Subject: Steering shaft for our four-wheel-drive pickup

Hello,

We need a replacement lower steering shaft, the one that joins the steering column to the power steering gear. It needs a joint at each end and some softness between them, because owners complain of road buzz at the wheel. We expect to sell 30,000 a year and can pay 45 euros apiece.

The gear stub has 28 serrations, 19 mm over the tips and 17.5 mm at the roots. The column stub is a 3/4 inch double-D, 19.05 by 13.97 mm. Each gives 20 mm of engagement and has a notch for the vehicle's M10 x 1.5 pinch bolt, tightened to 50 Nm. The bolt's axis passes 13.2 mm from the gear stub's axis and 12 mm from the column stub's. With everything in line, the notches are 318 mm apart. The fitter must be able to shorten the shaft by 24 mm from there, with less than 100 N, and it should stay where he leaves it. Frame movement can lengthen it by 5 mm.

Each joint works at up to 35 degrees. The shaft must turn inside an 80 mm circle when straight, and weigh under 1.8 kg.

Normal steering takes less than 10 Nm. With the assist dead it is 100 Nm at full bend. A 200 Nm proof torque, also at full bend, must leave no permanent set. Free play must stay under 0.5 degrees, and the soft part may give no more than 7 degrees each way. If it tears, the driver must still be able to steer and the shaft must not part.

It lives in salt water and mud, gear end lowest, and nobody will service it.

The maker should be an ordinary steering and driveline firm, with casting, sintering, forging, sheet and tube work, machining, heat treatment, welding, moulding and coating, and the usual suppliers of standard parts.

Regards,
Purchasing, chassis parts

---

**What the shaft has to survive**

- Length: 318 mm between notches as fitted, 294 mm or less when pushed short, 323 mm or more when pulled long.
- Torque: 100 Nm at a 35° bend, and 200 Nm as proof.
- Bending: a bent joint also bends the shaft, by the torque times the tangent of the bend. That is 100 × tan 35° = 70 Nm, and 140 Nm at proof.
- Failure: a torn soft member must leave a steel path for torque and a lock against parting.

**Design decisions**

1. **Two cross joints.** A rubber disc cannot serve as the joint: at 35° a rivet 25 mm from the axis would have to move 25 × sin 35° = 14.3 mm along it. Constant-velocity ball joints would do it, but their ground tracks and cages do not suit 45 euros. I use two crosses in bought needle cups, 10 x 15 x 8.5 mm. At proof each journal carries 200,000 / 28.2 = 7.1 kN with the joint straight, and up to 7.1 / cos 35° = 8.7 kN at full bend. The forks allow at least 42°.

2. **A flat rubber disc for the buzz.** A slim bonded sleeve, 40 mm long on a 24 mm tube, would take about 30 mm more length than a 9.5 mm disc, and the slide needs that length. A wide sleeve would need a housing and two bonded rings. The disc has four steel bushes on a 50 mm circle, two riveted to each half. Polyester cord links neighbouring bushes. The coupling measures about 70 mm across, inside the 80 mm circle. Both halves have two lugs, since full discs 5 and 11 mm thick would add roughly 0.3 kg and break the mass limit.

3. **A spigot, so that the disc does not fold.** Left alone, the disc would meet the 70 Nm couple as 70,000 / 50 = 1.4 kN along the rivets, and bend as a third joint. The inner shaft therefore runs on through the disc as a 13.9 mm spigot, into a 14 x 16 x 20 mm PTFE-lined bush in the flange yoke. The spigot sees 70,000 / 264 = 265 MPa. The bush sees 6 × 70,000 / (14 × 20²) = 75 MPa, against a usual static rating of about 250. The proof torque sets both sizes: its 140 Nm would put 140,000 / 165 = 848 MPa on an 11.9 mm spigot, which would take a set, and 311 MPa on a 12 x 14 x 15 mm bush, which would bed in. The longer bush costs 5 mm of the tube's cover on the shaft. The shaft enters its flange from the disc side, as the round spigot does not pass the 13 mm between the bore's flats.

4. **Steel behind the rubber.** A wing plate on the shaft's half has notches that meet the flange yoke's bosses after 5.5° of twist. The bridge plate's legs meet the shaft flange's ears shortly after. The bridges also pass over those ears, so the halves cannot part if the disc tears. The flange yoke is 42CrMo4 because its bosses take these knocks.

5. **Two flats for the slide.** A spline can be assembled a tooth out, which would upset the angle between the two forks. Two flats cannot. Steel on steel with 0.1 mm clearance would give about 0.9° of play, so an acetal liner is moulded on the shaft's tip and sized in its own tube. Its 0.02 mm of play over a 6.6 mm half-width makes 0.17°. The steel flats take overloads.

6. **Friction that holds the length.** Two arched leaves press an acetal shoe against the tube's flat with about 170 N. With two rubbing faces and a friction of about 0.12, that is 41 N: more than the shaft's weight, and easy by hand.

7. **Length shared out.** The slide travels 38 mm, and is drawn 12.5 mm short of the fitted length. The boot's folds shut 27 mm short of the fitted length, and the tube meets the flange's hub at 30.5 mm. It can lengthen by 7.5 mm, where a dimple in the tube meets the end of the shaft's groove. The tube still covers 61.5 mm of the shaft there. The boot has two vents at its low end, so that it can breathe and drain.

8. **Clamps that cannot slip off.** Each end yoke has a slit socket, one clear lug and one tapped lug with about 11 mm of thread. The bolt lies in the stub's notch, so a loose yoke stays on. On the column stub the bolt squeezes the flats.

9. **Cups staked where they stand.** Circlips would need grooves and a controlled width to set the end play. Here each pair of cups is pressed home on the journals' ends, and four lugs are staked over each cup.

**How each piece is made**

- End yokes (C45), flange yoke (42CrMo4), tube yoke and shaft flange (S355): drop forged with 5° of draft, 3° on the clamp lugs, then machined. At 30,000 a year the dies pay against milling from bar. Sockets are broached, so they run right through.
- Crosses: 16MnCr5, forged, turned, case-hardened and ground.
- Inner shaft: 42CrMo4, cold formed, with pocket and groove milled.
- Tube: 16MnCr5, cold extruded and broached, not hardened.
- Stop plates: 3 mm S355 strip of cold-forming grade, stamped and zinc-plated.
- Rivets and disc bushes: cold headed.
- Disc (EPDM), boot (CR), seals and end plug (NBR): moulded rubber.
- Liner and shoe: injection-moulded acetal. Leaves: stamped spring strip.
- Bought: needle cups, centring bush, cord and worm-drive clamp.

**Order of assembly**

1. Weld the tube into its yoke, phosphate, press in the end plug.
2. Preheat the inner shaft, enter it into its flange from the disc side and weld it, phosphate, mould on the liner.
3. Rivet disc and wing plate to the shaft flange.
4. Press the centring bush into the flange yoke, enter the spigot, lay on the bridge plate and set the long rivets.
5. Put seals on the crosses, tilt each into its inner yoke, press and stake the cups. Repeat with the end yokes.
6. Thread on boot and clamp, and seat the boot's bead in its groove.
7. Insert leaves and shoe, grease, push on the tube.
8. Press the dimple with the cuff pushed back, then seat and clamp the cuff.
9. Apply the proof torque both ways at full bend, then test swing torque, sliding force and play.

**Check against the brief**

- Stubs and bolts: met in shape. The gear yoke's socket has the stub's nominal size, so the broach's tolerance must give the slip fit. At 50 Nm the bolt pulls about 25 kN, or 25,000 / (π × 10 × 11 / 2) = 145 MPa of shear in the lug's thread, which C45 bears; the lugs' bending is still to be worked out.
- 318 mm fitted, 24 mm shorter, 5 mm longer: met, with 27 mm and 7.5 mm.
- Sliding force under 100 N: met by calculation, about 45 N with the boot's pull. The 41 N of friction also holds the length that the fitter sets.
- 35° at each joint: met, 42° at the least.
- 80 mm circle: met, about 70 mm.
- Under 1.8 kg: met. The target I work to is 1.4 kg; the pieces as drawn come to an estimated 1.6 kg.
- 100 Nm at 35°: likely, but not yet shown. The plain bar sees 626 / 2 = 313 MPa by the sum below, which leaves out its groove and the leaves' pocket. The shaft's yield of about 700 MPa comes from cold work and, with a weld close to the spigot, is assumed until tested.
- 200 Nm at 35° without set: not yet shown. The spigot reaches 140,000 / 264 = 530 MPa and the bush 6 × 140,000 / (14 × 20²) = 150 MPa. But the flatted bar carries the torque too: 140,000 / 427 = 328 MPa of bending and about 308 MPa of shear combine to 626 MPa, before its groove and the leaves' pocket, which is 4.8 mm deep, are counted. The stress at both must be worked out and the yield measured, or the bar made thicker. The cups' static rating must cover 8.7 kN. I also expect some 0.15° of local bedding at the tube's mouth, cup seats and wing plate. Step 9 takes up the bedding on every shaft.
- Free play under 0.5°: not yet shown. As assembled it is 0.17° in the slide and 0.16° in the needles, if each cup has only the 0.01 mm of play drawn, but 0.15° of bedding each way in step 9 could bring it to 0.17 + 0.16 + 2 × 0.15 = 0.63°. Cups matched to their journals without play would leave 0.47°, but are not in the model yet; trial shafts must then show under 0.5° after the proof torque.
- Give under 7°: met, 5.5° free and both stops bearing by about 5.8°. The notch first meets the boss on an edge, so a proof load will mark the zinc and widen the gap by some tenths of a degree.
- Steering with a torn disc, and halves that cannot part: provided for in the layout, to be tested.
- Road buzz at the wheel, salt, mud and no service: to be tested. Phosphate alone will not keep salt water off the forgings and the tube, so they need a top coat, which the model lacks.
- 45 euros: not costed; the maker's quote must settle it before release. Forging, two flats, staked cups and catalogue bearings serve it.

Three trade-offs remain. A crash finds only 30.5 mm of shortening here, and the column must take the rest. The original shaft's crash stroke must be measured, and this slide must give at least as much; each added millimetre costs two of the tube's cover, as tube and shaft both shorten, so a much longer stroke needs another kind of slide. Staked cups cannot be replaced, so the shaft is changed whole. The inner forks stand 20° apart; how well the two joints even each other out depends on the planes of the vehicle's bends, which I still need from the customer.

The model below still has the 30.5 mm stroke. I hold back its release for the crash stroke, the play after proof, the strength of the bar and the clamp lugs, the top coat and the maker's quote.

design.py (build123d, millimetres) builds the pieces and their assembly, and ends with product, the parts list, where each made piece names the folder of its shop programs. Its other words: bodies: what moves as one, the first standing still; joins: how the copies of a body hold; joints: a tree, each at 0 in the pose drawn; holds_by: the pair that keeps a setting, or hand, or load; flexible: thin and springy; stops: copies that meet at the end of a range; springs: their two ends; order: each copy with the way it comes from, and how far; show: about six seconds of the product at work; stands: false if it is held, hung or bolted down; tube: a soft hose that may be pinched shut; flexes: a piece that bends as the hinge; bends: pressed aside as the other moves; part_of: the larger machine; in_place: wound, tied or threaded where it sits; yearly: how many are made in a year; spec: the ratings, loads, sizes and flows of such a product.

FILE: design.py
"""Lower intermediate steering shaft: two needle-bearing joints, a rubber coupling and a two-flat slide."""
from math import asin, atan2, cos, degrees, pi, radians, sin, sqrt, tan

from build123d import *


axis_z, centres, phase = 36.8, 230, 20
gear_swing, gear_tip, column_swing, column_tip = 25, 19, 41, 10

# Forgings
forge_draft, stock, edge_r, blend_r = 5, 1, 1.5, 2

# Universal joints, size 15 x 40
ear_r, ear_face, arm, throat, ear_seat_d, ear_chamfer = 11.5, 21, 10.5, 12.5, 25, 0.3
cup_d, cup_top, cup_l, cup_press = 15, 20, 8.5, 0.03
journal_d, journal_end, journal_chamfer, root_r, needle_play = 10, 17.5, 0.8, 0.6, 0.01
tip_bevel, tip_relief = 30, 16.5  # inside the ears' tips, to let the cross roll in
ball_r, ball_flat, stub_d, shoulder = 9.7, 8, 13, 9
seal_d, seal_t, seal_lip, lip_press, stretch = 14, 1.2, 0.6, 0.3, 0.3  # the seals are small enough to enter the cups' seats
stake_w, stake_reach = 2, 0.6

# Clamp yokes: length, floor of the fork, radius over the arms, top of the lugs, the bolt's x and y
gear = dict(length=49, floor=25, belly=21.5, top=22, bolt=(40, 13.2))
column = dict(length=45, floor=22, belly=20.5, top=20.5, bolt=(35.5, 12))
hub_r, clear_lug, tapped_lug, lug_draft, lug_face, slit, lead_in = 13.5, 13.4, 12.6, 3, 11.5, 2, 1
bolt_d, bolt_clear, bolt_seat_d = 10, 10.5, 23  # for the vehicle's M10 x 1.5 pinch bolts, which lie in a notch of each stub, and a 16 mm socket
teeth, spline_major, spline_minor = 28, 19, 17.5  # mates with the gear's 28-tooth serrated stub
column_bore = (19.15, 14.05)  # slips onto the column's 3/4 inch double-D stub, 19.05 x 13.97, and is pinched on its flats

# Flange yoke and tube yoke
crown, fork_corner, fork_floor, base_r, base_end, boss_h, wide_seat_d = 23, 26, 28, 18, 49.5, 11, 30
collar_r, collar_end, yoke_floor, yoke_half, yoke_belly = 17, 40, 26, 18.5, 24

# Coupling
disc_x, disc_t, disc_r, rivet_r, lobe_r, pad_angle = 54.5, 9.5, 27.5, 25, 10, 145
disc_bore, disc_mouth, bush_d, cord_t, cord_h = 19, 3, 12, 0.8, 2.5
spigot_d, spigot_play, spigot_l, spigot_hole = 14, 0.1, 35, 14.5  # the bar's end keeps the two halves in line against the bent joints' couple
pilot_d, pilot_l, pilot_press = 16, 20, 0.04  # its ISO 3547 bush, in a bore through the flange yoke's base
rivet_d, rivet_hole, head_d, head_h, tail_d, tail_h, tail_l, head_seat_d = 6.4, 6.5, 12, 3, 11, 2.5, 6.6, 13
plate_end, wind_up = rivet_r + 1.5 * rivet_d, 5.5
wing_t, wing_flat, wing_root, wing_bend_r, wing_angle, wing_l, notch, notch_floor = 3, 8.5, 29, 4, 28, 17.5, 12.9, 1.2
bridge_t, bridge_h, bridge_gap, bridge_side, bridge_apex, foot_r, knee_r, window_d = 3, 12, 12.2, 25, 30, 2.5, 3, 38
flange_t, flange_r, flange_hub_r, flange_hub_h, neck_d, neck_h = 5, 17, 15, 9, 26, 11
window_flats, flange_waist, waist_r = 33, 32, 60  # the window's flats leave metal beside the long rivets, and the flange's waist twists between them
boot_groove_d, boot_groove_w, lip_d, flange_h = 20.5, 2.65, 24.5, 15.5

# Slide: a section is (over the round, over the flats)
tube, tube_x, tube_chamfer = (24.4, 20), 97.5, 0.5
bore, bar, bar_l, tube_l = (18.5, 13), (18.4, 12.9), 115, 103.5
tube_seat, bar_tail, weld_bevel = (24.5, 20.1), 3, 1.5  # for the welds at the tube's end and behind the flange
liner, core, liner_l, liner_key, air_groove = (18.48, 12.98), (16, 10.5), 14, 3, (2, 0.4)
pull_out, dimple_at, dimple_d, dimple_h, groove_w, groove_depth = 20, 11, 4, 1.5, 4.6, 1.8
pocket_at, pocket_l, pocket_w, pocket_r, shoe_t, shoe_ramp = 80, 38, 9, 3, 2, 1.3
spring_t, spring_w, spring_leg, spring_r, spring_angle, spring_free, leaves = 0.8, 8.6, 18, 8, 8, 7.5, 2
plug_l, plug_wall, plug_bite, plug_rim, plug_cap_t = 3.5, 2, 0.3, 0.5, 1.5

# Boot and clamp
folds, crest_r, valley_r, fold_r, fold_gap, boot_wall, cuff_wall, cuff_end = 5, 18.5, 13.5, 1.3, 1.2, 0.8, 2.2, 122.5
bead_bore, bead_d, bead_w, vent_d, vent_r = 19.5, 24, 2.5, 1.5, 16
band_x, band_w, band_t, band_bite, band_seat = 102, 8, 0.6, 0.3, 1.4
slots, slot_w, slot_l, slot_from, slot_span = 3, 0.8, 4.5, 116, 30

flange_x = disc_x + disc_t
boot_x = flange_x + neck_h
push_in = tube_x - flange_x - flange_h
folded = tube_x - boot_x - 2 * folds * boot_wall
groove_l = push_in + pull_out + dimple_d + 1
groove_at = tube_x + dimple_at + pull_out + (dimple_d - groove_l) / 2 - flange_x
spring_tip = spring_leg * cos(radians(spring_angle / 2)) + spring_r * sin(radians(spring_angle / 2))
leaf_pitch = spring_t / cos(radians(spring_angle / 2))
spring_h = spring_leg * sin(radians(spring_angle / 2)) + spring_r * (1 - cos(radians(spring_angle / 2))) + spring_t + (leaves - 1) * leaf_pitch
pocket_floor = bore[1] / 2 - shoe_t - spring_h
long_grip, short_grip = boss_h + disc_t + bridge_t, wing_t + disc_t + flange_t
rivets = [(rivet_r, 0), (-rivet_r, 0)]
cords = [Rot(0, 0, 90 * n - 45) * Pos(0, rivet_r / sqrt(2), (disc_t + (-1) ** n * cord_h) / 2) for n in range(4)]
LOW = (Align.CENTER, Align.CENTER, Align.MIN)

# Outlines of the stop plates, as corners (x, y, radius)
wing_middle = [(wing_root + 1.5, -wing_flat), (plate_end + 1.5, 0, 12), (wing_root + 1.5, wing_flat)]
wing = [(wing_root, 0), (wing_root - 4.5, 10, 25), (notch, wing_l + 2, 1.5), (notch, notch_floor, 3)]
foot = bridge_gap + bridge_t + foot_r
bridge_top = [(0, bridge_apex, 12), (bridge_gap - knee_r, bridge_side)]
bridge_foot = [(foot + 3, bridge_side, 5), (plate_end, 6, 10)]


def outline(corners):
    """A face through corners (x, y) or (x, y, radius)."""
    with BuildSketch() as face:
        Polygon(*[c[:2] for c in corners], align=None)
        for x, y, *radius in corners:
            if radius:
                fillet(face.vertices().sort_by_distance((x, y, 0))[0], radius[0])
    return face.sketch


def mirror_y(corners):
    return corners + [(x, -y, *radius) for x, y, *radius in corners[::-1] if y]


def mirror_x(corners):
    return corners + [(-x, y, *radius) for x, y, *radius in corners[::-1] if x]


def two_flat(d, flats):
    with BuildSketch() as face:
        Circle(d / 2)
        Rectangle(2 * d, flats, mode=Mode.INTERSECT)
    return face.sketch


def turned(corners, mode=Mode.ADD):
    """A section of (radius, z), revolved about z."""
    revolve(Plane.XZ * outline(corners), Axis.Z, mode=mode)


def turned_x(corners, mode=Mode.ADD):
    """A section of (x, radius), revolved about x."""
    revolve(outline(corners), Axis.X, mode=mode)


def grown(size, by):
    return [across + 2 * by for across in size]


def circle(d):
    return Face(Wire.make_circle(d / 2))


def sink(plane, d, depth):
    extrude(plane * circle(d), depth, mode=Mode.SUBTRACT)


def countersink(plane, mouth):
    """A 45 degree lead-in, from the outline mouth down into a hole."""
    extrude(plane * mouth, 2 * lead_in, dir=-plane.z_dir, taper=45, mode=Mode.SUBTRACT)


# A yoke's origin is its joint's centre, with the cups on z, the hub toward +x and the dies' parting at y = 0.
def drafted(corners, mode=Mode.ADD):
    taper = -forge_draft if mode == Mode.SUBTRACT else forge_draft
    extrude(Plane.XZ * outline(mirror_y(corners)), 25, both=True, taper=taper, mode=mode)


def trim_sides(corners):
    extrude(outline(mirror_y(corners)), 30, both=True, mode=Mode.INTERSECT)


def ear_bosses():
    turned(mirror_y([(0, crown + 0.2), (-ear_r, crown + 0.2, 4)]))


def draft_ends(end):
    drafted([(-2 * ear_r, crown), (end, crown)], Mode.INTERSECT)


def open_fork(corners):
    run = (tip_relief - throat) / tan(radians(tip_bevel))
    drafted([(-2 * ear_r, tip_relief), (-run, tip_relief, 6), (0, throat, 4), *corners], Mode.SUBTRACT)


def cup_seats(seat_d, staked):
    """Both ears are faced, reamed in line and chamfered; four lugs are staked over each cup."""
    depth = (ear_face - cup_top) / 2
    Cylinder(cup_d / 2, 3 * ear_face, mode=Mode.SUBTRACT)
    with Locations(Plane.XY, -Plane.XY):
        with Locations((0, 0, ear_face)):
            Cylinder(seat_d / 2, 5, align=LOW, mode=Mode.SUBTRACT)
        with Locations((0, 0, ear_face - ear_chamfer)):
            Cone(cup_d / 2, cup_d / 2 + ear_chamfer, ear_chamfer, align=LOW, mode=Mode.SUBTRACT)
        for level, mode in ((cup_top, Mode.ADD), (cup_top + depth, Mode.SUBTRACT)) if staked else ():
            with Locations((0, 0, level)), PolarLocations(cup_d / 2, 4, 45):
                Box(2 * stake_reach, stake_w, depth, align=LOW, mode=mode)


def forge_clamp_yoke(length, floor, belly, top, **_):
    end = length + 3 * stock
    with BuildPart() as yoke:
        turned_x([(0, 0), (end, 0), (end, hub_r), (floor + 8, hub_r, 8), (floor - 3, belly, 14), (0, belly)])
        trim_sides([(0, arm), (floor, arm, 25), (floor + 14, 15), (end, 15)])
        flanks = yoke.faces().filter_by(lambda f: abs(f.center().Y) > arm - 0.1 and abs(f.center().Z) < 0.1)
        fillet([e for e in flanks.edges() if abs(e.center().Z) > 1], blend_r)
        ear_bosses()
        extrude(Plane.XZ * outline([(floor - 2, clear_lug, 3), (end, clear_lug), (end, -tapped_lug), (floor - 2, -tapped_lug, 3)]), -top, taper=lug_draft)
        fillet([e for e in yoke.edges(Select.NEW) if e.center().X < length and e.center().Y > 1], blend_r)
        open_fork([(floor, throat, throat - 1)])
        fillet([e for e in yoke.edges(Select.NEW) if e.center().Y < top - 0.1], 1)
        fillet([e for e in yoke.faces().sort_by(Axis.Y)[-1].edges() if e.center().X < length], 0.8)
        draft_ends(end - 0.1)
    return yoke.part


def clamp_yoke(sizes, socket, mouth, staked):
    with BuildPart() as yoke:
        add(forge_clamp_yoke(**sizes))
        split(bisect_by=Plane.YZ.offset(sizes["length"]), keep=Keep.BOTTOM)
        cup_seats(ear_seat_d, staked)
        extrude(Plane.YZ * socket, 2 * sizes["length"], mode=Mode.SUBTRACT)
        countersink(Plane.YZ.offset(sizes["length"]), mouth)
        bolt = Plane(origin=(*sizes["bolt"], 0))
        sink(bolt, bolt_clear, 20)
        sink(bolt, bolt_d, -20)  # tapped
        sink(bolt.offset(lug_face), bolt_seat_d, 10)
        Box(2 * sizes["length"], 30, slit, align=(Align.MIN, Align.MIN, Align.CENTER), mode=Mode.SUBTRACT)
    return yoke.part


def serration():
    tooth = [(spline_major / 2, -0.1), (spline_major / 2, 0.1), (spline_minor / 2, 0.42), (spline_minor / 2, 0.58)]  # radius, part of a pitch
    return [(r * cos(a), r * sin(a)) for n in range(teeth) for r, part in tooth for a in [2 * pi * (n + part) / teeth]]


def make_gear_yoke(staked=True):
    return clamp_yoke(gear, outline(serration()), circle(spline_major + 2 * lead_in), staked)


def make_column_yoke(staked=True):
    return clamp_yoke(column, two_flat(*column_bore), two_flat(*grown(column_bore, lead_in)), staked)


def forge_rivet_bosses():
    slope, tip = tan(radians(forge_draft)), rivet_r + lobe_r
    back, front = disc_x - boss_h, disc_x + stock / 2
    with BuildPart() as bosses:
        extrude(Plane.YZ * outline(mirror_y(mirror_x([(tip, lobe_r * (1 - slope), lobe_r - 0.3), (0, lobe_r + rivet_r * slope)]))), 2 * disc_x)
        trim_sides([(back - (tip + 1) * slope, 0), (back, tip + 1), (front, tip + 1), (front + (tip + 1) * slope, 0)])
        fillet([e for e in bosses.edges() if e.center().X < back + 0.1 and abs(e.center().Y) > 1], 1)
    return bosses.part


def forge_flange_yoke():
    """The fork is rounded first; a collar then lengthens its base for the centring bush."""
    end, collar = fork_corner + 18.5, base_r + 0.3
    with BuildPart() as yoke:
        drafted([(-2 * ear_r, crown), (end - 2, crown)])
        with BuildSketch():
            Circle(ear_r)
            add(outline(mirror_y([(0, ear_r), (fork_floor + 2, ear_r, 8), (fork_floor + 10, base_r + 3, 2), (end + 5, base_r + 3)])))
        extrude(amount=30, both=True, mode=Mode.INTERSECT)
        fillet([e for e in yoke.edges(Select.NEW) if abs(e.center().Z) > throat and e.center().X < end - 5], edge_r)
        turned_x([(-15, 0), (end, 0), (end, base_r), (fork_corner + 7, base_r, 3), (fork_corner - 5, 30), (-15, 30)], Mode.INTERSECT)
        fillet([e for e in yoke.edges(Select.NEW) if e.geom_type != GeomType.CIRCLE], edge_r)
        open_fork([(ear_r, throat, 20), (fork_floor, throat - 4.5, 7)])
        fillet(yoke.edges(Select.NEW), 1)
        turned_x([(end - 8.5, 0), (base_end - 2, 0), (base_end - 2 - collar * tan(radians(forge_draft)), collar, edge_r), (end - 5.6, collar), (end - 8.5, base_r - 2)])
        add(forge_rivet_bosses())
    return yoke.part


def make_flange_yoke(staked=True):
    with BuildPart() as yoke:
        add(forge_flange_yoke())
        split(bisect_by=Plane.YZ.offset(disc_x), keep=Keep.BOTTOM)
        with Locations(Plane.YZ.offset(base_end)):  # room for the wing plate
            Box(2 * (rivet_r - lobe_r), 50, 20, align=LOW, mode=Mode.SUBTRACT)
        sink(Plane.YZ.offset(base_end), pilot_d, -base_end)
        cup_seats(wide_seat_d, staked)
        for y, z in rivets:
            seat = Plane((disc_x - boss_h, y, z), z_dir=(1, 0, 0))
            sink(seat, rivet_hole, 20)
            sink(seat, head_seat_d, -20)
    return yoke.part


def forge_tube_yoke():
    end = collar_end + 3 * stock
    with BuildPart() as yoke:
        drafted([(0, crown - 1), (2 * end, crown - 1)])
        trim_sides([(0, arm), (15.5, arm, 10), (24, yoke_half, 5), (2 * end, yoke_half)])
        fillet([e for e in yoke.edges(Select.NEW) if 2 < e.center().X < 2 * end - 3], 3)
        turned_x([(-1, 0), (end, 0), (end, collar_r, 4), (yoke_floor + 7, collar_r, 2), (yoke_floor + 3, yoke_belly, 5), (15, 30), (-1, 30)], Mode.INTERSECT)
        fillet([e for e in yoke.edges(Select.NEW) if 15 < e.center().X < yoke_floor + 8 and e.geom_type != GeomType.CIRCLE], blend_r)
        ear_bosses()
        open_fork([(yoke_floor, throat, 10)])
        fillet(yoke.edges(Select.NEW), 1)
        draft_ends(end - 0.5)
    return yoke.part


def make_tube_yoke(staked=True):
    with BuildPart() as yoke:
        add(forge_tube_yoke())
        split(bisect_by=Plane.YZ.offset(collar_end), keep=Keep.BOTTOM)
        cup_seats(ear_seat_d, staked)
        extrude(Plane.YZ * two_flat(*tube_seat), collar_end, mode=Mode.SUBTRACT)
        countersink(Plane.YZ.offset(collar_end), two_flat(*grown(tube_seat, lead_in)))
    return yoke.part


def cross_arms(corners):
    """Four equal arms on y and z round a ball."""
    with BuildPart() as cross:
        Sphere(ball_r, rotation=(45, 90, 0))
        revolve(outline(mirror_y(corners)), Axis.Y)
        turned(mirror_y(corners))
        Box(2 * ball_flat, 50, 50, mode=Mode.INTERSECT)
    return cross.part


def make_cross():
    r, c = journal_d / 2, journal_chamfer
    return cross_arms([(0, journal_end), (r - c, journal_end), (r, journal_end - c), (r, shoulder, root_r), (stub_d / 2, shoulder)])


def make_cup():
    """Closed needle cup 10 x 15 x 8.5; the needles are the inner part of its wall"""
    r, inner, mouth, dome = (cup_d + cup_press) / 2, (journal_d + needle_play) / 2, cup_top - cup_l, journal_end + 0.02
    with BuildPart() as cup:
        turned([(0, dome), (1.5, dome), (2.5, dome + 0.6), (inner, dome + 0.6), (inner, mouth), (r - 0.4, mouth), (r, mouth + 0.4), (r, cup_top),
                (r - 1.5, cup_top), (r - 2.2, cup_top - 0.8), (2, cup_top - 0.3, 20), (0, cup_top - 0.3)])
    return cup.part


def make_seal():
    """It grips the journal's root, and its lip bears on the cup's rim."""
    r, back, tip = (journal_d - stretch) / 2, shoulder + seal_t, cup_top - cup_l + lip_press
    with BuildPart() as seal:
        turned([(r, shoulder + root_r), (r + root_r, shoulder), (stub_d / 2, shoulder), (seal_d / 2, tip), (seal_d / 2 - seal_lip, tip), (r + 1, back), (r, back)])
    return seal.part


# The pieces of the coupling and the slide have the shaft's axis on z.
def make_cord():
    """A hank of cord wound round two neighbouring bushes; its turns and the gum between them are drawn as one band"""
    span = rivet_r * sqrt(2)
    with BuildPart() as cord:
        with BuildSketch():
            SlotCenterToCenter(span, bush_d + 2 * cord_t)
            Rectangle(span - 2 * bush_d / 3, bush_d, mode=Mode.SUBTRACT)
            with GridLocations(span, 0, 2, 1):
                Circle(bush_d / 2, mode=Mode.SUBTRACT)
        extrude(amount=cord_h / 2, both=True)
    return cord.part


def disc_form():
    r = disc_bore / 2
    with BuildPart() as disc:
        with BuildSketch() as face:
            Circle(disc_r)
            with PolarLocations(rivet_r, 4):
                Circle(lobe_r)
            fillet([v for v in face.vertices() if min(abs(v.X), abs(v.Y)) > 1], 5)
        extrude(amount=disc_t)
        chamfer(disc.edges().filter_by(Plane.XY), 0.5)
        turned([(0, 0), (r, 0), (r, disc_t - disc_mouth), (r + disc_mouth, disc_t), (0, disc_t)], Mode.SUBTRACT)
        with BuildSketch(), PolarLocations(disc_r - 1, 1, pad_angle):  # a pad on the rim
            RectangleRounded(4, 7, 1.5)
        extrude(amount=disc_t / 2)
    return disc.part


def make_disc():
    """Rubber, moulded over four bushes and the cords that link them."""
    cord = make_cord()
    with BuildPart() as disc:
        add(disc_form())
        with PolarLocations(rivet_r, 4):
            Hole(bush_d / 2)
        add([place * cord for place in cords], mode=Mode.SUBTRACT)
    return disc.part


def make_bush():
    with BuildPart() as bush:
        turned([(rivet_hole / 2, 0), (bush_d / 2, 0), (bush_d / 2, disc_t), (rivet_hole / 2, disc_t)])
    return bush.part


def make_pilot():
    with BuildPart() as bush:
        Cylinder((pilot_d + pilot_press) / 2, pilot_l, align=LOW)
        chamfer(bush.edges().sort_by(Axis.Z)[0], 0.5)
        Hole(spigot_d / 2)
    return bush.part


def rivet_section(grip, staked):
    """As set, or as headed with the tail's metal in a longer shank."""
    r = rivet_d / 2
    tail = [(0, -grip - tail_h), (tail_d / 2 - 1.5, -grip - tail_h), (tail_d / 2, -grip - tail_h + 1), (tail_d / 2, -grip), (r, -grip)] if staked else [(0, -grip - tail_l), (r, -grip - tail_l, 0.3)]
    return [*tail, (r, 0), (head_d / 2, 0), (head_d / 2, head_h, 2), (0, head_h)]


def rivet(grip, staked):
    with BuildPart() as part:
        turned(rivet_section(grip, staked))
    return part.part


def make_long_rivet(staked=True):
    return rivet(long_grip, staked)


def make_short_rivet(staked=True):
    return rivet(short_grip, staked)


def make_wing_plate():
    """The rivets lie on x; the wings rise from the disc, and their notches straddle the yoke's bosses."""
    bend = Axis((0, wing_flat, wing_t + wing_bend_r), (1, 0, 0))
    start = Plane((0, wing_flat, wing_t / 2), (1, 0, 0), (0, 1, 0))
    with BuildPart() as plate:
        extrude(outline(mirror_x(wing_middle)), wing_t, dir=(0, 0, 1))
        loft([(start * Face.make_rect(2 * (wing_root + 1.5 * (1 - k)), wing_t)).rotate(bend, wing_angle * k) for k in (0, 0.5, 1)])
        extrude((Pos(0, wing_flat) * outline(mirror_x(wing))).rotate(bend, wing_angle), wing_t)
        mirror(about=Plane.XZ)
        Hole(spigot_hole / 2)
        with Locations(*rivets):
            Hole(rivet_hole / 2)
    return plate.part


def make_bridge_plate():
    """The rivets lie on x; two bridges pass over the shaft flange's ears, clear of the boot's first fold."""
    t, gap = bridge_t, bridge_gap
    hat = [(0, bridge_h + t), (gap + t, bridge_h + t, knee_r + t), (gap + t, t, foot_r), (plate_end, t), (plate_end, 0), (gap, 0, foot_r + t), (gap, bridge_h, knee_r), (0, bridge_h)]
    with BuildPart() as plate:
        extrude(Plane.XZ * outline(hat), bridge_apex, both=True)
        extrude(outline(mirror_y([(-gap + knee_r, bridge_side)] + bridge_top + bridge_foot)), 20, both=True, mode=Mode.INTERSECT)
        mirror(about=Plane.YZ)
        extrude(Rot(0, 0, 90) * two_flat(window_d, window_flats), bridge_h + t, mode=Mode.SUBTRACT)
        with Locations(*rivets):
            Hole(rivet_hole / 2)
    return plate.part


def forge_shaft_flange():
    slope, top = tan(radians(forge_draft)), flange_h + stock
    reach = rivet_r + lobe_r + stock
    waist = mirror_y(mirror_x([(flange_waist / 2, 0, waist_r), (flange_waist / 2 - reach * tan(radians(wind_up)), reach)]))
    with BuildPart() as flange:
        with BuildSketch(Plane.XY.offset(-stock)) as face:
            Circle(flange_r + 0.8)
            SlotCenterToCenter(2 * rivet_r, 2 * lobe_r + 0.6, rotation=90)
            fillet([v for v in face.vertices() if 1 < abs(v.Y) < flange_r], 3)
        extrude(amount=flange_t + stock, taper=forge_draft)
        fillet(flange.faces().sort_by(Axis.Z)[-1].edges(), 0.8)
        turned([(0, 0), (flange_hub_r + flange_t * slope, 0), (flange_hub_r - (top - flange_t) * slope, top, edge_r), (0, top)])
        fillet(flange.edges(Select.NEW).filter_by(lambda e: abs(e.center().Z - flange_t) < 0.1), edge_r)
        extrude(Plane.XY.offset(-stock) * outline(waist), top + stock, dir=(0, 0, 1), taper=forge_draft, mode=Mode.INTERSECT)
    return flange.part

def make_shaft_flange():
    lip = neck_h + boot_groove_w
    with BuildPart() as flange:
        add(forge_shaft_flange())
        split(bisect_by=Plane.XY)
        turned([(neck_d / 2 + 3, flange_hub_h - 2), (neck_d / 2, flange_hub_h + 1), (neck_d / 2, neck_h), (boot_groove_d / 2, neck_h), (boot_groove_d / 2, lip), (lip_d / 2, lip),
                (lip_d / 2, flange_h - 1), (lip_d / 2 - 0.5, flange_h), (0, flange_h), (0, 30), (neck_d / 2 + 3, 30)], Mode.SUBTRACT)
        with Locations((0, rivet_r), (0, -rivet_r)):
            Hole(rivet_hole / 2)
        extrude(Rot(0, 0, phase) * two_flat(*bore), flange_h, mode=Mode.SUBTRACT)
        countersink(-Plane.XY.rotated((0, 0, phase)), two_flat(*grown(bore, weld_bevel)))
    return flange.part


def bar_profile():
    """The part with the flats; its taper starts inside the round spigot."""
    r, spigot = bar[0] / 2, (spigot_d - spigot_play) / 2
    return [(0, 1 - disc_t), (spigot - 1, 1 - disc_t), (r, -bar_tail), (r, bar_l), (0, bar_l)]


def spigot_profile():
    """Thicker than the bar over its flats, so it stays round up to the weld."""
    spigot = (spigot_d - spigot_play) / 2
    return [(0, -spigot_l), (spigot - 0.5, -spigot_l), (spigot, 1 - spigot_l), (spigot, -bar_tail), (0, -bar_tail)]


def form_bar():
    with BuildPart() as shaft:
        turned(bar_profile())
        Box(30, bar[1], 3 * bar_l, mode=Mode.INTERSECT)
        split(bisect_by=Plane.XY.offset(bar_l - liner_l), keep=Keep.BOTTOM)
        extrude(Plane.XY.offset(bar_l - liner_l) * two_flat(*core), liner_l)
        turned(spigot_profile())
    return shaft.part

def make_inner_shaft():
    """Cold formed from wire, with a spigot at one end and the liner's core at the other"""
    with BuildPart() as shaft:
        add(form_bar())
        with BuildSketch(Plane((0, pocket_floor, pocket_at), (0, 0, 1), (0, 1, 0))):
            RectangleRounded(pocket_l, pocket_w, pocket_r)
        with BuildSketch(Plane((bar[0] / 2 - groove_depth, 0, groove_at), (0, 0, 1), (1, 0, 0))):
            SlotOverall(groove_l, groove_w)
        extrude(amount=bar[1] / 2, mode=Mode.SUBTRACT)
        with Locations((0, 0, bar_l - liner_l / 2)):
            Cylinder(liner_key / 2, bar[0], rotation=(90, 0, 0), mode=Mode.SUBTRACT)
    return shaft.part


def make_liner():
    """Moulded onto the bar's tip and through its cross hole, then stroked warm in its own tube until it slides without lash"""
    with BuildPart() as part:
        with BuildSketch():
            add(two_flat(*liner))
            with Locations((0, liner[1] / 2)):  # lets the air past
                Rectangle(air_groove[0], 2 * air_groove[1], mode=Mode.SUBTRACT)
        extrude(amount=liner_l)
        extrude(Plane.XY.offset(liner_l) * two_flat(*grown(liner, -0.5)), liner_l, dir=(0, 0, -1), taper=-20, mode=Mode.INTERSECT)
        extrude(two_flat(*core), liner_l, mode=Mode.SUBTRACT)
        with Locations((0, 0, liner_l / 2)):
            Cylinder(liner_key / 2, core[1], rotation=(90, 0, 0))
    return part.part


def make_tube(staked=True):
    """Cold extruded with its flats and then broached, not drawn over a mandrel"""
    r, c = tube[0] / 2, tube_chamfer
    with BuildPart() as part:
        turned([(0, 0), (r - c, 0), (r, c), (r, tube_l - c), (r - c, tube_l), (0, tube_l)])
        Box(30, tube[1], 3 * tube_l, mode=Mode.INTERSECT)
        extrude(two_flat(*bore), tube_l, mode=Mode.SUBTRACT)
        if staked:  # a dimple under the boot's cuff is pressed into the bar's groove, and stops the pull-out
            side = Plane.YZ.shift_origin((0, 0, dimple_at))
            extrude(side.offset(bore[0] / 2 - dimple_h) * circle(dimple_d), dimple_h + 0.5)
            sink(side.offset(r - dimple_h), dimple_d, dimple_h)
    return part.part


def make_spring():
    """An arched leaf along x, as it sits in its pocket; it is bent spring_free further, and the pair presses with about 170 N."""
    a, tip = radians(spring_angle / 2), spring_tip
    under = [(tip, 0), (0, tip * tan(a), spring_r), (-tip, 0)]
    over = [(-tip - spring_t * sin(a), spring_t * cos(a)), (0, tip * tan(a) + leaf_pitch, spring_r + spring_t), (tip + spring_t * sin(a), spring_t * cos(a))]
    with BuildPart() as spring:
        extrude(Plane.XZ * outline(under + over), spring_w / 2, both=True)
        fillet(spring.edges().filter_by(lambda e: abs(e.length - spring_t) < 0.01), pocket_r)
    return spring.part


def make_shoe():
    with BuildPart() as shoe:
        with BuildSketch():
            RectangleRounded(pocket_l - 0.2, pocket_w - 0.2, pocket_r)
        extrude(amount=shoe_t, taper=2)
        chamfer(shoe.faces().sort_by(Axis.Z)[-1].edges(), shoe_ramp)
    return shoe.part


def make_plug():
    """Shuts the tube's upper end against water and grit"""
    with BuildPart() as plug:
        extrude(two_flat(*grown(bore, plug_bite)), plug_l, dir=(0, 0, -1))
        chamfer(plug.faces().sort_by(Axis.Z)[0].edges(), 0.8)
        extrude(two_flat(*grown(bore, plug_bite - plug_wall)), plug_l, dir=(0, 0, -1), mode=Mode.SUBTRACT)
        extrude(two_flat(*grown(bore, plug_rim)), plug_cap_t, dir=(0, 0, 1))
    return plug.part


def bellows(inset, *rounding):
    """Corners of the folds' outside (inset 0) or inside (inset one wall)."""
    pitch = (tube_x - boot_x + fold_gap) / folds
    corners = []
    for n in range(folds):
        start, end = n * pitch, (n + 1) * pitch - fold_gap
        corners += [(valley_r - inset, start + inset), (crest_r - inset, start + inset + 0.3, *rounding),
                    (crest_r - inset, end - inset - 0.3, *rounding), (valley_r - inset, end - inset)]
    return [(0, inset), *corners, (0, end - inset)]


cuff = Plane.XY.offset(tube_x - boot_x - boot_wall)


def boot_room(beyond=0):
    """The bead is stretched over the flange's lip into its groove; the boot breathes and drains through two holes in its end wall, outside the flange's neck"""
    with BuildPart() as room:
        turned(bellows(boot_wall))
        Cylinder(bead_d / 2, bead_w, align=LOW, mode=Mode.SUBTRACT)
        Cylinder(bead_bore / 2, bead_w, align=LOW)
        with PolarLocations(vent_r, 2):
            Cylinder(vent_d / 2, 2 * boot_wall, align=LOW)
        extrude(cuff * two_flat(tube[0] - stretch, tube[1] - stretch), cuff_end - tube_x + boot_wall + beyond)
    return room.part


def make_boot():
    with BuildPart() as boot:
        turned(bellows(0, fold_r))
        for wall, start in ((band_seat, tube_x - boot_wall), (cuff_wall, band_x + band_w / 2 + 0.3)):
            with BuildSketch(Plane.XY.offset(start - boot_x)) as face:
                add(two_flat(*grown(tube, wall)))
                fillet([v for v in face.vertices() if abs(v.Y) > 1], 4)
            extrude(amount=cuff_end - start)
        chamfer(boot.faces().sort_by(Axis.Z)[-1].edges(), 0.5)
        add(boot_room(), mode=Mode.SUBTRACT)
    return boot.part


def make_clamp():
    """Worm-drive hose clamp, as tightened on the cuff."""
    d, flats = grown(tube, band_seat - band_bite)
    worm = Plane((5.5, flats / 2 + 4, 0), (0, 1, 0), (-1, 0, 0))
    with BuildPart() as clamp:
        with BuildSketch() as band:
            add(two_flat(d + 2 * band_t, flats + 2 * band_t))
            add(two_flat(d, flats), mode=Mode.SUBTRACT)
            fillet([v for v in band.vertices() if abs(v.Y) > 1], 4)
        extrude(amount=band_w / 2, both=True)
        with PolarLocations(d / 2, slots, slot_from, slot_span):  # the worm's slots
            Box(5, slot_w, slot_l, mode=Mode.SUBTRACT)
        extrude(worm * outline(mirror_y([(-3.7, 3.8), (3.8, 3.8, 3.7)])), 11, dir=worm.z_dir)
        with BuildSketch(worm.offset(-1.5)):
            Circle(2.2)
        extrude(amount=14)
        with BuildSketch(worm.offset(12.5)):
            RegularPolygon(3.5, 6, major_radius=False, rotation=30)
        extrude(amount=3.5)
        with Locations(worm.offset(16)):
            Box(1, 10, 3, mode=Mode.SUBTRACT)
            Box(4.5, 1, 3, mode=Mode.SUBTRACT)
    return clamp.part


# Places
lower = Pos(0, 0, axis_z)
upper = Pos(centres, 0, axis_z) * Rot(phase, 0, 0)
lower_cross = lower * Rot(0, 0, gear_swing)
upper_cross = upper * Rot(0, 0, -column_swing)
gear_yoke = lower_cross * Rot(0, -gear_tip, 180) * Rot(-90, 0, 0)
column_yoke = upper_cross * Rot(0, column_tip, 0) * Rot(90, 0, 0)
tube_yoke = upper * Rot(0, 0, 180)
ears = [yoke * Rot(flip, 0, 0) for yoke in (lower, gear_yoke, tube_yoke, column_yoke) for flip in (0, 180)]
pocket = Pos(flange_x + pocket_at, 0, axis_z) * Rot(phase, 0, 0) * Pos(0, 0, pocket_floor)


def station(x, turn=0):
    """On the shaft's axis, with z along it, and y up before the turn."""
    return Pos(x, 0, axis_z) * Rot(turn, 0, 0) * Plane.YZ.location


if __name__ == "__main__":
    cross, cup, seal, bush = make_cross(), make_cup(), make_seal(), make_bush()
    long_rivet, short_rivet, cord, spring = make_long_rivet(), make_short_rivet(), make_cord(), make_spring()
    assembly = Compound(children=[
        lower * make_flange_yoke(),  # Flange yoke-1
        gear_yoke * make_gear_yoke(),  # Gear yoke-1
        tube_yoke * make_tube_yoke(),  # Tube yoke-1
        column_yoke * make_column_yoke(),  # Column yoke-1
        *[place * cross for place in (lower_cross, upper_cross)],  # Cross
        *[place * cup for place in ears],  # Needle cup
        *[place * seal for place in ears],  # Seal
        station(base_end - pilot_l) * make_pilot(),  # Centring bush-1
        station(disc_x) * make_disc(),  # Flexible disc-1
        *[station(disc_x, turn) * Pos(rivet_r, 0) * bush for turn in (0, 180, 90, 270)],  # Bush
        *[station(disc_x) * place * cord for place in cords],  # Cord
        station(disc_x, 90) * Rot(180, 0, 0) * make_wing_plate(),  # Wing plate-1
        station(flange_x) * make_bridge_plate(),  # Bridge plate-1
        station(flange_x) * make_shaft_flange(),  # Shaft flange-1
        *[station(disc_x - boss_h, turn) * Pos(rivet_r, 0) * Rot(180, 0, 0) * long_rivet for turn in (0, 180)],  # Long rivet
        *[station(disc_x - wing_t, turn) * Pos(rivet_r, 0) * Rot(180, 0, 0) * short_rivet for turn in (90, 270)],  # Short rivet
        station(flange_x, phase) * make_inner_shaft(),  # Inner shaft-1
        station(flange_x + bar_l - liner_l, phase) * make_liner(),  # Slide liner-1
        *[pocket * Pos(0, 0, n * leaf_pitch) * spring for n in range(leaves)],  # Leaf spring
        pocket * Pos(0, 0, spring_h) * make_shoe(),  # Slide shoe-1
        station(tube_x, phase) * make_tube(),  # Tube-1
        station(tube_x + tube_l, phase) * make_plug(),  # End plug-1
        station(boot_x, phase) * make_boot(),  # Boot-1
        station(band_x, phase) * make_clamp(),  # Hose clamp-1
    ])


def copies(name, *numbers):
    return [f"{name}-{n}" for n in numbers]


def along(place, *way):
    return list((place * Pos(*way)).position - place.position)


def hinge(name, on, moves, cross, axis, limit, posed):
    """One axis of a cross. It swings freely, until the two halves of the joint meet at limit to each side of straight."""
    return {"name": name, "type": "hinge", "on": on, "moves": moves, "at": list(cross.position), "axis": along(cross, *axis),
            "range": [-limit - posed, limit - posed], "holds_by": "hand"}


def steer(angle):
    """The joints after the shaft has been steered by angle between its two stubs, as seen from the tube."""
    move = {}
    for end, swing, tip in (("gear", gear_swing, -gear_tip), ("column", -column_swing, column_tip)):
        x, y, z = along(Rot(-angle, 0, 0) * Rot(0, 0, swing) * Rot(0, tip, 0), 1, 0, 0)
        move |= {f"{end} swing": degrees(atan2(y, x)) - swing, f"{end} tip": -degrees(asin(z)) - tip}
    return move


def tilt_in(copy, yoke, cross_moves):
    """A cross is rolled into a fork, one journal first; or the fork onto the cross, the other way round."""
    way, pivot, angle = 1 if cross_moves else -1, yoke * Pos(7.5, 0, 13.5), 30
    frame = yoke if cross_moves else yoke * Rot(0, -angle, 0)
    return {"put": [copy], "turn": {"at": list(pivot.position), "axis": along(yoke, 0, way, 0), "angle": angle},
            "path": [along(frame, way * x, 0, way * z) for x, z in ((-3.5, -7.5), (-35, 0))]}


def cups_in(*numbers):
    return [put([f"Needle cup-{n}"], along(ears[n - 1], 0, 0, 1), 20) for n in numbers]


def sealed(name, cross, *numbers):
    return {"group": name, "steps": [{"put": [cross]}, *[put([f"Seal-{n}"], along(ears[n - 1], 0, 0, 1), 15) for n in numbers]]}


def put(names, way, travel):
    return {"put": names, "from": way, "travel": travel}


def made(folder, material, finish, **more):
    return {"folder": folder, "material": material, "finish": finish, **more}


forged, bright = "#4b4946 phosphate", "zinc steel"
yokes = ["Flange yoke-1", "Gear yoke-1", "Tube yoke-1", "Column yoke-1"]
right, left, flat = [1, 0, 0], [-1, 0, 0], along(upper, 0, 0, 1)
product = {
    "name": "Lower intermediate steering shaft",
    "yearly": 30000,
    "part_of": "steering system of a pickup",
    "stands": False,
    "pieces": {
        "Gear yoke": made("gear_yoke", "steel C45", forged, set=True),
        "Column yoke": made("column_yoke", "steel C45", forged, set=True),
        "Flange yoke": made("flange_yoke", "alloy steel 42CrMo4", forged, set=True),  # its bosses take the knocks of the wing plate
        "Tube yoke": made("tube_yoke", "structural steel S355", forged, set=True),
        "Cross": made("cross", "case-hardening steel 16MnCr5", "steel"),
        "Seal": made("seal", "rubber NBR", "black rubber"),
        "Flexible disc": made("disc", "rubber EPDM", "black rubber"),
        "Bush": made("bush", "cold-heading steel C10C", "phosphate"),
        "Wing plate": made("wing_plate", "structural steel S355", bright),
        "Bridge plate": made("bridge_plate", "structural steel S355", bright),  # both plates are S355MC to EN 10149-2, the cold-forming strip that takes their tight bends
        "Long rivet": made("long_rivet", "bolt steel 23MnB4", bright, set=True),
        "Short rivet": made("short_rivet", "bolt steel 23MnB4", bright, set=True),
        "Shaft flange": made("shaft_flange", "structural steel S355", forged),
        "Inner shaft": made("inner_shaft", "alloy steel 42CrMo4", forged),  # cold worked to a yield of about 700 MPa
        "Tube": made("tube", "case-hardening steel 16MnCr5", "#5c5c59 phosphate", set=True),  # not hardened; cold worked to about 550 MPa
        "Leaf spring": made("leaf_spring", "spring steel", "blackened steel", flexible=True),
        "Slide shoe": made("slide_shoe", "acetal (POM)", "white plastic"),
        "Slide liner": made("slide_liner", "acetal (POM)", "white plastic"),
        "Boot": made("boot", "rubber CR", "black plastic"),
        "End plug": made("end_plug", "rubber NBR", "black rubber"),
        "Cord": {"bought": "dipped polyester tyre cord", "material": "polyester cord", "finish": "tan plastic", "grams": 0.3, "flexible": True},
        "Needle cup": {"bought": "closed-end needle cup bearing 10 x 15 x 8.5", "material": "bearing steel 100Cr6", "finish": "steel", "grams": 7},  # greased for life
        "Centring bush": {"bought": f"steel-backed PTFE plain bush ISO 3547 {spigot_d} x {pilot_d} x {pilot_l}", "material": "steel-backed PTFE", "finish": "steel", "grams": 7},  # greased at assembly
        "Hose clamp": {"bought": "miniature worm-drive hose clamp 18-32 x 8", "material": "stainless steel 304", "finish": "stainless steel", "grams": 9},
    },
    "bodies": {
        "tube": ["Tube-1", "Tube yoke-1", "End plug-1", "Boot-1", "Hose clamp-1", *copies("Needle cup", 5, 6)],
        "upper cross": ["Cross-2", *copies("Seal", 5, 6, 7, 8)],
        "column yoke": ["Column yoke-1", *copies("Needle cup", 7, 8)],
        "inner shaft": ["Inner shaft-1", "Shaft flange-1", *copies("Leaf spring", 1, 2), "Slide shoe-1", "Slide liner-1", "Flexible disc-1", *copies("Cord", 1, 2, 3, 4),
                        "Wing plate-1", *copies("Bush", 3, 4), *copies("Short rivet", 1, 2)],
        "flange yoke": ["Flange yoke-1", "Centring bush-1", "Bridge plate-1", *copies("Bush", 1, 2), *copies("Long rivet", 1, 2), *copies("Needle cup", 1, 2)],
        "lower cross": ["Cross-1", *copies("Seal", 1, 2, 3, 4)],
        "gear yoke": ["Gear yoke-1", *copies("Needle cup", 3, 4)],
    },
    "joins": [
        *[[f"Needle cup-{n + 1}", yokes[n // 2], "press"] for n in range(8)],
        *[[yokes[n // 2], f"Needle cup-{n + 1}", "stake"] for n in range(8)],  # each pair is pressed home on its journals' ends and staked where it stands, which sets the end play
        *[[f"Seal-{n + 1}", f"Cross-{n // 4 + 1}", "press"] for n in range(8)],  # stretched onto the journal
        *[["Flexible disc-1", insert, "overmould"] for name in ("Bush", "Cord") for insert in copies(name, 1, 2, 3, 4)],
        *[[f"Cord-{n + 1}", f"Bush-{n // 2 + 3}", "tie"] for n in range(4)],
        *[[rivet, "Bridge plate-1", "stake"] for rivet in copies("Long rivet", 1, 2)],
        *[[rivet, "Shaft flange-1", "stake"] for rivet in copies("Short rivet", 1, 2)],
        ["Inner shaft-1", "Shaft flange-1", "weld"],  # MAG, all round behind the flange: the bevel is filled, with a 3 mm fillet on it
        ["Tube-1", "Tube yoke-1", "weld"],  # MAG, a 2.5 mm fillet all round the tube's end, inside the fork
        ["Slide liner-1", "Inner shaft-1", "overmould"], ["Centring bush-1", "Flange yoke-1", "press"], ["End plug-1", "Tube-1", "press"],
        ["Hose clamp-1", "Boot-1", "clamp"], ["Boot-1", "Tube-1", "clamp"],
    ],
    "joints": [
        hinge("column swing", "tube", "upper cross", upper_cross, (0, 0, 1), 98.4, -column_swing),
        hinge("column tip", "upper cross", "column yoke", upper_cross, (0, 1, 0), 42, column_tip),
        {"name": "slide", "type": "slide", "on": "tube", "moves": "inner shaft", "at": [tube_x, 0, axis_z], "axis": left, "range": [-push_in, pull_out],
         "holds_by": ["Slide shoe-1", "Tube-1"]},  # the leaves press the shoe on the greased flat: about 40 N of friction
        # The disc also gives a little along the shaft
        {"name": "twist", "type": "hinge", "on": "inner shaft", "moves": "flange yoke", "at": [disc_x, 0, axis_z], "axis": right, "range": [-wind_up, wind_up], "flexes": "Flexible disc-1"},
        hinge("gear swing", "flange yoke", "lower cross", lower_cross, (0, 0, 1), 62.3, gear_swing),
        hinge("gear tip", "lower cross", "gear yoke", lower_cross, (0, 1, 0), 52.8, -gear_tip),
    ],
    "stops": [
        {"joint": "slide", "at": pull_out, "between": ["Tube-1", "Inner shaft-1"]},
        {"joint": "slide", "at": -push_in, "between": ["Tube-1", "Shaft flange-1"]},  # past the shut folds, a crash pushes the cuff along the tube
        *[{"joint": "twist", "at": at, "between": ["Wing plate-1", "Flange yoke-1"]} for at in (-wind_up, wind_up)],  # the bridges' legs meet next
    ],
    "springs": [
        *[{"copy": f"Leaf spring-{n + 1}", **{end: ["inner shaft", list((pocket * Pos(x, 0, n * leaf_pitch)).position)] for end, x in (("from", -spring_tip), ("to", spring_tip))}}
          for n in range(leaves)],
        {"copy": "Boot-1", "from": ["inner shaft", [boot_x, 0, axis_z]], "to": ["tube", [band_x, 0, axis_z]]},
    ],
    "bends": [[f"Cord-{n + 1}", f"Bush-{bush}"] for n, bush in enumerate((1, 2, 2, 1))],
    "order": [
        sealed("lower cross", "Cross-1", 1, 2, 3, 4), sealed("upper cross", "Cross-2", 5, 6, 7, 8),
        {"group": "tube end", "steps": [
            {"put": ["Tube yoke-1"]}, put(["Tube-1"], left, 20), put(["End plug-1"], right, 50),
            tilt_in("@upper cross", tube_yoke, True), *cups_in(5, 6),
            tilt_in("Column yoke-1", column_yoke, False), *cups_in(7, 8)]},
        {"group": "disc", "steps": [
            {"put": copies("Bush", 1, 2, 3, 4)}, *[{"put": [cord], "in_place": "wound"} for cord in copies("Cord", 1, 2, 3, 4)],
            put(["Flexible disc-1"], left, 20)]},  # moulded round them, not pushed on
        {"group": "shaft end", "steps": [
            {"put": ["Shaft flange-1"]}, put(["Inner shaft-1"], left, 130), put(["Slide liner-1"], right, 20),  # the liner is moulded on
            put(["@disc"], left, 35), put(["Wing plate-1"], left, 30), put(copies("Short rivet", 1, 2), left, 30)]},
        {"put": ["Flange yoke-1"]}, put(["Centring bush-1"], right, 20), put(["@shaft end"], right, 30),
        put(["Bridge plate-1"], right, 140), put(copies("Long rivet", 1, 2), left, 60),
        tilt_in("@lower cross", lower, True), *cups_in(1, 2),
        tilt_in("Gear yoke-1", gear_yoke, False), *cups_in(3, 4),
        put(["Boot-1"], right, 120), put(["Hose clamp-1"], right, 100),  # the clamp goes on loose, and is tightened last
        *[put([copy], flat, 15) for copy in (*copies("Leaf spring", 1, 2), "Slide shoe-1")],
        put(["@tube end"], right, 100),  # then the dimple is pressed, with the cuff pushed back
    ],
    "spec": {
        "grams": 1400,
        "mates": [["Gear yoke-1", "M10"], ["Column yoke-1", "M10"]],
        "loads": [{"joint": "twist", "newton_metres": 200}],
    },
    "show": [
        *[{"move": steer(angle), "seconds": 0.33, "steady": True} for angle in range(30, 361, 30)],
        {"move": {"slide": pull_out}, "seconds": 0.6}, {"move": {"slide": -folded}, "seconds": 0.9}, {"move": {"slide": 0}, "seconds": 0.4},
        {"move": {"twist": wind_up}, "seconds": 0.3}, {"move": {"twist": 0}, "seconds": 0.3},
    ],
}
